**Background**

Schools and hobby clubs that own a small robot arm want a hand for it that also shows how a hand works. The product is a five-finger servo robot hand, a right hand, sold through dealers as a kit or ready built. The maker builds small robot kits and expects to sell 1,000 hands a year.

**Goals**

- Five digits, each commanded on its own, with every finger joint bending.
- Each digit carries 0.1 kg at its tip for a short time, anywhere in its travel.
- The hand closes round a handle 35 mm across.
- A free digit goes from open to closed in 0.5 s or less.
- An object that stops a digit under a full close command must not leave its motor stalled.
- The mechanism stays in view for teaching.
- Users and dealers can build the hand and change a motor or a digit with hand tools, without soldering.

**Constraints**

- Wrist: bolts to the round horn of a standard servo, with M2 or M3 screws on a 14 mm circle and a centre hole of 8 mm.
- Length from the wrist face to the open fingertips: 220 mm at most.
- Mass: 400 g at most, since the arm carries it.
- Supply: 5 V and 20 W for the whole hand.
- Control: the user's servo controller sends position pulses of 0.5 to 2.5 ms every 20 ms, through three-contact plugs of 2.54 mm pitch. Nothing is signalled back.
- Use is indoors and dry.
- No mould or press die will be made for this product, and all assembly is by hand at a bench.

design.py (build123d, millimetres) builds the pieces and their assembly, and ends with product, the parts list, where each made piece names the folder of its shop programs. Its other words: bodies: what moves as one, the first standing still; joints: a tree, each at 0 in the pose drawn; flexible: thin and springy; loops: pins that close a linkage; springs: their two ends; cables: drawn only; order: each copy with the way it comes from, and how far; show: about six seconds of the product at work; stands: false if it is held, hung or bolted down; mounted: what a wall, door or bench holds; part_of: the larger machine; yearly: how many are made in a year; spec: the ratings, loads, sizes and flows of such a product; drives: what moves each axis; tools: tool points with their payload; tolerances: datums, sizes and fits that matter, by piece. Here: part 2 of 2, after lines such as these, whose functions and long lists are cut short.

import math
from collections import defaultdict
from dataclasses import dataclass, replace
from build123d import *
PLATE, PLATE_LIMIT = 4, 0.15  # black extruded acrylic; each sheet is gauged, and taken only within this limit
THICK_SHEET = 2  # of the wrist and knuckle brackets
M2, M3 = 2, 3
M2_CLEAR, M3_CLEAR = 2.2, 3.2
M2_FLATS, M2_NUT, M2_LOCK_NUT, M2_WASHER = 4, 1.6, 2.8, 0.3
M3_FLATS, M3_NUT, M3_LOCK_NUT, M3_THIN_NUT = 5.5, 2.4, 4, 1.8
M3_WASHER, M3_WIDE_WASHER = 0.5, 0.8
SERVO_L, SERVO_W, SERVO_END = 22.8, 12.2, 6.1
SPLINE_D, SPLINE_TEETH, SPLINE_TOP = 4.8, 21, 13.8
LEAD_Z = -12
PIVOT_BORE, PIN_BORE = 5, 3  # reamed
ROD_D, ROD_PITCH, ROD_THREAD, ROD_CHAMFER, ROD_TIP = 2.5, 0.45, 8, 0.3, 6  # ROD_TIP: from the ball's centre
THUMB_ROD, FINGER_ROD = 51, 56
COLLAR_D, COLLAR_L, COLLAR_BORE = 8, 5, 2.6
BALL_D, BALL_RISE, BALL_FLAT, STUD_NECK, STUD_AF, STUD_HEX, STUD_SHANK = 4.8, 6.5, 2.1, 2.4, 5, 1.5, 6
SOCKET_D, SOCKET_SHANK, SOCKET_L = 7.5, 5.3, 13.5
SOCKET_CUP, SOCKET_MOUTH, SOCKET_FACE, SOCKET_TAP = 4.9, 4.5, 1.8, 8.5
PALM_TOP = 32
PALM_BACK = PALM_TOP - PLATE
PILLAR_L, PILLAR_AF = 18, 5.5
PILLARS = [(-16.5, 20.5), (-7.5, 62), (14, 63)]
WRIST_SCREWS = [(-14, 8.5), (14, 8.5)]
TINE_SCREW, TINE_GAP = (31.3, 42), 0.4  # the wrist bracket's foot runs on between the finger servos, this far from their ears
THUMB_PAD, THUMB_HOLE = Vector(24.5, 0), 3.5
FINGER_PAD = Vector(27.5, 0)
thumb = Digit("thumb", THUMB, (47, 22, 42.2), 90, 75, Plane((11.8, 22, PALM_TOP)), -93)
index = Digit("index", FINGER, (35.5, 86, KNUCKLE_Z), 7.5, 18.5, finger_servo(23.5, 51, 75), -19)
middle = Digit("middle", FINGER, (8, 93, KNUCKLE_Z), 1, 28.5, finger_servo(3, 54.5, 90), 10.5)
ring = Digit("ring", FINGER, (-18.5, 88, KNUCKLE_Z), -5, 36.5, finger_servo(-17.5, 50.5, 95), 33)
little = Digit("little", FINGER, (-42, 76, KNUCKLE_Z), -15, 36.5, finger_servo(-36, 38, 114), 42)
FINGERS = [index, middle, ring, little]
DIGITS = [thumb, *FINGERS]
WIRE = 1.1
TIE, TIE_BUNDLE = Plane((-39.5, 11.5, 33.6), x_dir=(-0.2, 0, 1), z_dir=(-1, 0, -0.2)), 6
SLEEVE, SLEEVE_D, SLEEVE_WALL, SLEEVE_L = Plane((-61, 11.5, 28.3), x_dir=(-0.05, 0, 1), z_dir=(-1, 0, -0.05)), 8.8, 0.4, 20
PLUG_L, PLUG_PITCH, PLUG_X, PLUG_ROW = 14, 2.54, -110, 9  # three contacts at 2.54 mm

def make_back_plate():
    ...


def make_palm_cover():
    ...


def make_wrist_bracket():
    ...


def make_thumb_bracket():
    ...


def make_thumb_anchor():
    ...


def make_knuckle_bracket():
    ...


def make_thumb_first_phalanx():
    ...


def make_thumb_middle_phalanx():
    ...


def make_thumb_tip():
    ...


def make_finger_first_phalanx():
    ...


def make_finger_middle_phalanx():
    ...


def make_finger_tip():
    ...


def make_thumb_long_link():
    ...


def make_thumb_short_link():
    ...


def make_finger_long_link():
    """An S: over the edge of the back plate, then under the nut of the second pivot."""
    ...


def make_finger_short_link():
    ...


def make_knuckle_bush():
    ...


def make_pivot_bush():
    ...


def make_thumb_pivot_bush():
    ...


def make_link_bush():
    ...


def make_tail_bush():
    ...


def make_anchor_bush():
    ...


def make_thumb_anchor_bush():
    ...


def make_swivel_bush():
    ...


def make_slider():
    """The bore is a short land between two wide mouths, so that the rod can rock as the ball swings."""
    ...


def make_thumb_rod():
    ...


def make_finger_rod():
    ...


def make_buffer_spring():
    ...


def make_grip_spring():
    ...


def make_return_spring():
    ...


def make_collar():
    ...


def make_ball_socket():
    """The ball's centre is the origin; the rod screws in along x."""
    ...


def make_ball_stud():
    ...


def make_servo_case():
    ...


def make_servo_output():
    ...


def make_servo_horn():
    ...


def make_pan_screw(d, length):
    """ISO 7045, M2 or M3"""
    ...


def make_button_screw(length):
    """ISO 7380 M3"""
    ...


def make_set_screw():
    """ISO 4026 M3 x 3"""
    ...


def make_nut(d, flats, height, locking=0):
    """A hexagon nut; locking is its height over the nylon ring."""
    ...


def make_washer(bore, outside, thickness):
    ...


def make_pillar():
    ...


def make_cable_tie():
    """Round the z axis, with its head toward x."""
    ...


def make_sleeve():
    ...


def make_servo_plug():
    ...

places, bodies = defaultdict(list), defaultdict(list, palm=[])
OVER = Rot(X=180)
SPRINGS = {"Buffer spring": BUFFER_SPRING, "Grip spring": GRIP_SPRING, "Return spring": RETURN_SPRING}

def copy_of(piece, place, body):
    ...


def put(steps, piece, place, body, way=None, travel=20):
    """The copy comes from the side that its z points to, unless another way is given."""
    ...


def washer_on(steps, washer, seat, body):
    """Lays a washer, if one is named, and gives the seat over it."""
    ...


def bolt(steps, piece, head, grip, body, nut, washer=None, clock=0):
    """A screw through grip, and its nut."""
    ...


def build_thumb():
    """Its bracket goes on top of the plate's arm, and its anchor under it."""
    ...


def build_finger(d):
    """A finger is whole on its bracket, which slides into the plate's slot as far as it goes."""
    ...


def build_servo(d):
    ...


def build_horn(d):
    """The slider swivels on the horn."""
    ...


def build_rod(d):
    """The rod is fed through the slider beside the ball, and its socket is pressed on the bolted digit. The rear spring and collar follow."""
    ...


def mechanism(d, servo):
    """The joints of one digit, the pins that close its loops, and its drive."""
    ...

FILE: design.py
def lay_lead(d, flat, upright, seat):
    """Three wires side by side from the servo to their plug. A lead lies flat as it leaves; those of the fingers then stand on edge, in the order of their seats."""
    plug = Vector(PLUG_X, SLEEVE.origin.Y + seat * PLUG_ROW, PLUG_PITCH / 2)
    copy_of("Servo plug", Pos(plug.X, plug.Y), "palm")
    lying, sideways = -d.servo.y_dir, Vector(0, -1, 0)
    standing = Vector(0, 0, 1) if upright else sideways
    lane = (seat - math.copysign(0.5, seat)) * WIRE
    in_tie, in_sleeve = ((0.4, lane), (0.4, 1.3 * lane)) if upright else ((-2.2, 0), (-2.8, 0))
    outlet = SLEEVE.from_local_coords((*in_sleeve, SLEEVE_L + 1))
    way = [(d.servo.from_local_coords((SERVO_END + out, 0, LEAD_Z)), lying) for out in (-1, 0.3)]
    way += [(Vector(at), lying) for at in flat] + [(Vector(at), standing if k else lying + standing) for k, at in enumerate(upright)]
    way += [(TIE.from_local_coords((*in_tie, along)), standing) for along in (-1.3, 1.5)]
    way += [(SLEEVE.from_local_coords((*in_sleeve, along)), standing) for along in (-1, 2, SLEEVE_L - 1)] + [(outlet, standing)]
    for gone, fallen, across in ((0.35, 0.2, standing), (0.65, 0.7, standing + sideways)):
        way.append((outlet + (plug - outlet) * fallen + Vector((plug.X - outlet.X) * (gone - fallen), 0, 0), across))
    way += [(plug + Vector(out, 0, 0), sideways) for out in (1.5, -1.5)]
    runs = [(b - a).normalized() for (a, _), (b, _) in zip(way, way[1:])]
    headings = [h.normalized() for h in (runs[0], runs[0], *(a + b for a, b in zip(runs[1:-2], runs[2:-1])), runs[-1], runs[-1])]
    pitches = [WIRE] * (len(way) - 2) + [PLUG_PITCH] * 2
    for k, colour in ((1, "#6b3a2e"), (0, "#d4202c"), (-1, "#f59a23")):
        through = [["palm", list(at + heading.cross(across).cross(heading).normalized() * pitch * k), list(heading)]
                   for (at, across), heading, pitch in zip(way, headings, pitches)]
        cables.append({"d": WIRE, "finish": f"{colour} plastic", "through": through})


def gesture(seconds, **curl):
    """Each named digit goes to its share of the full curl; nothing blocks it, so its springs keep the slider centred."""
    move = {}
    for d in DIGITS:
        move[f"{d.name} buffer.slide"] = 0
        if d.name in curl:
            opened, closed = d.linkage.travel
            move[f"{d.name} J1"] = round(opened + 0.5 + curl[d.name] * (closed - opened - 1) - d.lift, 1)
    return {"move": move, "seconds": seconds}


order, joints, loops, springs, drives, cables = [], [], [], [], [], []
put(order, "Back plate", Pos(Z=PALM_BACK), "palm")
put(order, "Wrist bracket", Pos(Z=PALM_BACK) * Rot(Y=180), "palm")
for spot in WRIST_SCREWS:
    bolt(order, "Pan screw M2x12", Pos(*spot, PALM_BACK - THICK_SHEET) * OVER, THICK_SHEET + PLATE, "palm", "Nut M2")
bolt(order, "Pan screw M2x10", washer_on(order, "Washer M2", Pos(*TINE_SCREW, PALM_TOP), "palm"), M2_WASHER + PLATE + THICK_SHEET, "palm", "Lock nut M2")
servos = {d.name: build_servo(d) for d in (*FINGERS, thumb)}
for spot in PILLARS:
    put(order, "Pillar", Pos(*spot, PALM_TOP) * Rot(Z=30), "palm")
    put(order, "Button screw M3x10", Pos(*spot, PALM_BACK - THICK_SHEET) * OVER, "palm", travel=12)
for d in DIGITS:
    build_horn(d)
build_thumb()
for d in FINGERS:
    build_finger(d)
for d in DIGITS:
    build_rod(d)
    mechanism(d, servos[d.name])
lay_lead(thumb, [(21.5, 22, 16.6), (18, 21.7, 13.3), (9, 17, 14.2), (0, 12, 17.3), (-19, 10.5, 20.5), (-28, 10, 23), (-34.3, 10, 26.6), (-36.6, 10.8, 30.8)], [], 0)
lay_lead(index, [(26.3, 61.5, 44.1), (25.2, 57.5, 48.2), (24.1, 53, 48.2), (19.5, 43, 47.5)], [(8, 32, 47.5), (-4, 20, 47), (-12, 11.5, 43), (-24, 9.5, 38.5)], -2)
lay_lead(middle, [(3, 65.3, 44.1), (3, 61, 48.2), (3, 56.5, 48.2), (2, 44, 47)], [(-3.5, 31, 44.5), (-9, 20, 42.3), (-16, 14.8, 41.3), (-26, 12.6, 38)], 1)
lay_lead(ring, [(-18.4, 61.3, 44.1), (-18.1, 57, 48.2), (-17.7, 52.5, 48.2), (-15.8, 40, 45.5), (-14.3, 32, 44.5)], [(-11.3, 22.5, 39.3), (-12, 15.5, 37), (-20, 11.3, 36.2), (-30, 11, 35.5)], -1)
lay_lead(little, [(-40.4, 47.9, 44.1), (-38.6, 43.9, 48.2), (-36.8, 39.8, 48.2), (-30.5, 34, 47.8)], [(-20, 28.5, 47.7), (-11.5, 24, 47.5), (-12.5, 17, 47), (-22, 15, 42), (-32, 13.6, 37)], 2)
# The plugs come crimped on the leads and pass the windows ahead of their servos; plugs, sleeve and tie hang on the leads, not on the palm
order.append({"put": bodies["palm"][-len(DIGITS):], "from": [-1, 0, 0], "travel": 10})
order.append({"put": [copy_of("Sleeve", SLEEVE.location, "palm")], "in_place": "threaded"})
order.append({"put": [copy_of("Cable tie", TIE.location, "palm")], "in_place": "tied"})
put(order, "Palm cover", Pos(Z=PALM_TOP + PILLAR_L), "palm", (0, 0, 1), 3)
for spot in PILLARS:
    put(order, "Pan screw M3x8", Pos(*spot, PALM_TOP + PILLAR_L + PLATE), "palm", travel=12)

if __name__ == "__main__":
    def copies(piece, shape):
        return [place * shape for place in places[piece]]

    assembly = Compound(children=[
        *copies("Back plate", make_back_plate()),  # Back plate
        *copies("Palm cover", make_palm_cover()),  # Palm cover
        *copies("Wrist bracket", make_wrist_bracket()),  # Wrist bracket
        *copies("Thumb bracket", make_thumb_bracket()),  # Thumb bracket
        *copies("Thumb anchor", make_thumb_anchor()),  # Thumb anchor
        *copies("Knuckle bracket", make_knuckle_bracket()),  # Knuckle bracket
        *copies("Thumb first phalanx", make_thumb_first_phalanx()),  # Thumb first phalanx
        *copies("Thumb middle phalanx", make_thumb_middle_phalanx()),  # Thumb middle phalanx
        *copies("Thumb tip", make_thumb_tip()),  # Thumb tip
        *copies("Thumb long link", make_thumb_long_link()),  # Thumb long link
        *copies("Thumb short link", make_thumb_short_link()),  # Thumb short link
        *copies("Finger first phalanx", make_finger_first_phalanx()),  # Finger first phalanx
        *copies("Finger middle phalanx", make_finger_middle_phalanx()),  # Finger middle phalanx
        *copies("Finger tip", make_finger_tip()),  # Finger tip
        *copies("Finger long link", make_finger_long_link()),  # Finger long link
        *copies("Finger short link", make_finger_short_link()),  # Finger short link
        *copies("Knuckle bush", make_knuckle_bush()),  # Knuckle bush
        *copies("Pivot bush", make_pivot_bush()),  # Pivot bush
        *copies("Thumb pivot bush", make_thumb_pivot_bush()),  # Thumb pivot bush
        *copies("Link bush", make_link_bush()),  # Link bush
        *copies("Tail bush", make_tail_bush()),  # Tail bush
        *copies("Anchor bush", make_anchor_bush()),  # Anchor bush
        *copies("Thumb anchor bush", make_thumb_anchor_bush()),  # Thumb anchor bush
        *copies("Swivel bush", make_swivel_bush()),  # Swivel bush
        *copies("Slider", make_slider()),  # Slider
        *copies("Collar", make_collar()),  # Collar
        *copies("Thumb rod", make_thumb_rod()),  # Thumb rod
        *copies("Finger rod", make_finger_rod()),  # Finger rod
        *copies("Buffer spring", make_buffer_spring()),  # Buffer spring
        *copies("Grip spring", make_grip_spring()),  # Grip spring
        *copies("Return spring", make_return_spring()),  # Return spring
        *copies("Ball socket", make_ball_socket()),  # Ball socket
        *copies("Ball stud", make_ball_stud()),  # Ball stud
        *copies("Servo case", make_servo_case()),  # Servo case
        *copies("Servo output", make_servo_output()),  # Servo output
        *copies("Servo horn", make_servo_horn()),  # Servo horn
        *copies("Pillar", make_pillar()),  # Pillar
        *copies("Pivot screw M3x20", make_button_screw(20)),  # Pivot screw M3x20
        *copies("Pivot screw M3x18", make_button_screw(18)),  # Pivot screw M3x18
        *copies("Pivot screw M3x12", make_button_screw(12)),  # Pivot screw M3x12
        *copies("Button screw M3x10", make_button_screw(10)),  # Button screw M3x10
        *copies("Pan screw M3x8", make_pan_screw(M3, 8)),  # Pan screw M3x8
        *copies("Pan screw M2x16", make_pan_screw(M2, 16)),  # Pan screw M2x16
        *copies("Pan screw M2x12", make_pan_screw(M2, 12)),  # Pan screw M2x12
        *copies("Pan screw M2x10", make_pan_screw(M2, 10)),  # Pan screw M2x10
        *copies("Pan screw M2x8", make_pan_screw(M2, 8)),  # Pan screw M2x8
        *copies("Pan screw M2x6", make_pan_screw(M2, 6)),  # Pan screw M2x6
        *copies("Pan screw M2x5", make_pan_screw(M2, 5)),  # Pan screw M2x5
        *copies("Set screw", make_set_screw()),  # Set screw
        *copies("Lock nut M3", make_nut(M3, M3_FLATS, M3_NUT, M3_LOCK_NUT)),  # Lock nut M3
        *copies("Nut M3", make_nut(M3, M3_FLATS, M3_NUT)),  # Nut M3
        *copies("Thin nut M3", make_nut(M3, M3_FLATS, M3_THIN_NUT)),  # Thin nut M3
        *copies("Lock nut M2", make_nut(M2, M2_FLATS, M2_NUT, M2_LOCK_NUT)),  # Lock nut M2
        *copies("Nut M2", make_nut(M2, M2_FLATS, M2_NUT)),  # Nut M2
        *copies("Wide washer M3", make_washer(M3_CLEAR, 9, M3_WIDE_WASHER)),  # Wide washer M3
        *copies("Washer M3", make_washer(M3_CLEAR, 7, M3_WASHER)),  # Washer M3
        *copies("Small washer M3", make_washer(M3_CLEAR, 6, M3_WASHER)),  # Small washer M3
        *copies("Washer M2", make_washer(M2_CLEAR, 5, M2_WASHER)),  # Washer M2
        *copies("Cable tie", make_cable_tie()),  # Cable tie
        *copies("Sleeve", make_sleeve()),  # Sleeve
        *copies("Servo plug", make_servo_plug()),  # Servo plug
    ])


def made(material, finish, *names, **more):
    return {name: {"folder": name.lower().replace(" ", "_"), "material": material, "finish": finish, **more} for name in names}


def thread(male, d, pitch, start, end):
    return {"male": male, "d": d, "pitch": pitch, "from": start, "to": end}


def rod_threads(length):
    return [thread(True, ROD_D, ROD_PITCH, [0, 0, end], [0, 0, abs(end - ROD_THREAD)]) for end in (0, length)]


SERVO = "hobby servo micro 13 g with potentiometer, metal gears 320:1, 0.18 N m, 4.8 to 6 V 0.8 A"
PHALANGES = [f"{digit} {part}" for digit in ("Thumb", "Finger") for part in ("first phalanx", "middle phalanx", "tip")]

product = {
    "name": "Five-finger servo robot hand",
    "yearly": 1000,
    "pieces": {
        **made("acrylic", "black plastic", "Back plate", "Palm cover", *PHALANGES),
        **made("aluminium 5052-H32", "aluminium", "Wrist bracket", "Thumb bracket", "Thumb anchor", "Knuckle bracket"),
        **made("stainless steel 304", "stainless steel", "Thumb long link", "Thumb short link", "Finger long link", "Finger short link"),
        **made("spring steel", "steel", *SPRINGS),
        **made("stainless steel 304", "stainless steel", "Thumb rod", threads=rod_threads(THUMB_ROD)),
        **made("stainless steel 304", "stainless steel", "Finger rod", threads=rod_threads(FINGER_ROD)),
        **made("brass C360", "brass", "Slider", "Link bush", "Tail bush", "Anchor bush", "Thumb anchor bush"),
        **made("aluminium 6061-T6", "aluminium", "Knuckle bush", "Pivot bush", "Thumb pivot bush", "Swivel bush"),
        "Collar": {"bought": "wheel collar 8 x 5 for a rod of 2.5, tapped M3, nickel-plated brass", "material": "brass", "finish": "nickel", "grams": 1.7,
                   "threads": [thread(False, M3, 0.5, [COLLAR_D / 2, 0, 0], [0, 0, 0])]},
        "Ball stud": {"bought": "ball stud 4.8, M3 x 6, nickel-plated steel", "material": "steel", "finish": "nickel", "grams": 1,
                      "threads": [thread(True, M3, 0.5, [0, 0, 0], [0, 0, -STUD_SHANK])]},
        "Ball socket": {"bought": "snap-on ball socket 4.8 for a rod of M2.5, nylon", "material": "PA6", "finish": "#f5821f plastic", "grams": 0.4,
                        "threads": [thread(False, ROD_D, ROD_PITCH, [SOCKET_L, 0, 0], [SOCKET_L - SOCKET_TAP, 0, 0])]},
        "Servo case": {"bought": SERVO, "material": "PC", "finish": "#12287f plastic", "grams": 12.7},
        "Servo output": {"bought": SERVO, "material": "brass", "finish": "brass", "grams": 0.7,
                         "threads": [thread(False, M2, 0.4, [0, 0, SPLINE_TOP], [0, 0, SPLINE_TOP - 5])]},
        "Servo horn": {"bought": "heavy-duty single-arm horn, arm 2.8 thick, for a 21-tooth spline of 4.8", "material": "acetal (POM)", "finish": "white plastic", "grams": 0.4},  # comes longer, and is clipped and opened for the swivel bush at assembly
        "Pillar": {"bought": "hexagon standoff M3 x 18, female-female, 5.5 across flats, brass", "material": "brass", "finish": "brass", "grams": 3.2,
                   "threads": [thread(False, M3, 0.5, [0, 0, end], [0, 0, PILLAR_L / 2]) for end in (0, PILLAR_L)]},
        **{f"Pivot screw M3x{length}": {"bought": f"ISO7380 M3x{length}", "finish": "zinc steel"} for length in (12, 18, 20)},
        "Button screw M3x10": {"bought": "ISO7380 M3x10", "finish": "zinc steel"},
        "Pan screw M3x8": {"bought": "ISO7045 M3x8"},
        **{f"Pan screw M2x{length}": {"bought": f"ISO7045 M2x{length}"} for length in (5, 6, 8, 10, 12, 16)},
        "Set screw": {"bought": "ISO4026 M3x3"},
        **{f"Nut M{d}": {"bought": f"ISO4032 M{d}"} for d in (M2, M3)},
        "Lock nut M3": {"bought": "ISO10511 M3"},
        "Lock nut M2": {"bought": "nylon-insert lock nut M2, 4 across flats, 2.8 high", "material": "steel", "finish": "zinc steel", "grams": 0.17,
                        "threads": [thread(False, M2, 0.4, [0, 0, 0], [0, 0, M2_LOCK_NUT])]},
        "Thin nut M3": {"bought": "thin hexagon nut M3, DIN 439, 1.8 high", "material": "steel", "finish": "zinc steel", "grams": 0.27,
                        "threads": [thread(False, M3, 0.5, [0, 0, 0], [0, 0, M3_THIN_NUT])]},
        **{f"Washer M{d}": {"bought": f"ISO7089 M{d}"} for d in (M2, M3)},
        "Wide washer M3": {"bought": "large or penny washer ISO7093 M3, 9 x 0.8, zinc steel", "material": "mild steel", "finish": "zinc steel", "grams": 0.35},
        "Small washer M3": {"bought": "small washer ISO7092 M3, 6 x 0.5, zinc steel", "material": "mild steel", "finish": "zinc steel", "grams": 0.08},
        "Cable tie": {"bought": "cable tie 2.5 x 100, nylon, 80 N", "material": "PA6", "finish": "black plastic", "grams": 0.3, "flexible": True},
        "Sleeve": {"bought": "PVC cable sleeve, bore 8", "material": "PVC", "finish": "black plastic", "grams": 0.3, "flexible": True},
        "Servo plug": {"bought": "three-pin servo plug, 2.54 pitch, 3 A", "material": "PA6", "finish": "black plastic", "grams": 0.5},
    },
    # The thickness of a phalanx sets the end play of its pivots
    "tolerances": {name: {"features": [{"at": [PIVOT_BORE, 0, PLATE], "place": PLATE_LIMIT}]} for name in PHALANGES},
    "bodies": dict(bodies),
    "joints": joints,
    "loops": loops,
    "springs": springs,
    "drives": drives,
    "order": order,
    # Supply: one rail of 5 to 6 V and 4 A from the user's servo controller; each servo draws 0.8 A at stall through its own lead and plug.
    # No lead returns a signal, so the springs set the grip: see the drives. A digit that is held nearly open runs its spring solid, and must not be left so under a close command.
    # In each lead brown is ground, red is plus and orange is the 50 Hz pulse, 0.5 to 2.5 ms for the servo's 180 degrees. Driver and potentiometer are inside the servo; cutting the rail stops the hand.
    "cables": cables,
    "tools": [{"on": f"Finger tip-{n}", "at": list((d.frame("tip") * Pos(FINGER_PAD) * Pos(0, 5)).position), "payload_kg": 0.1} for n, d in enumerate(FINGERS, 1)]
    + [{"on": "Thumb tip-1", "at": list((thumb.frame("tip") * Pos(THUMB_PAD) * Pos(0, 8)).position), "payload_kg": 0.1}],  # estimate: five digits share a grasp of 0.5 kg round a handle of up to 40 across, for a short time
    "show": [
        gesture(1.2, thumb=0, index=0, middle=0, ring=0, little=0),
        gesture(1.2, thumb=1, index=1, middle=1, ring=1, little=1),
        gesture(0.6, index=0),
        gesture(0.6, middle=0),
        gesture(0.8, thumb=0, ring=0, little=0),
        gesture(1.4, thumb=0.9, index=0.75, middle=0.75, ring=0.8, little=0.85),
    ],
    "spec": {"grams": 289, "volts": 5, "watts": 20},
    "stands": False,
    "mounted": ["Wrist bracket-1"],
    "part_of": "robot arm",
}
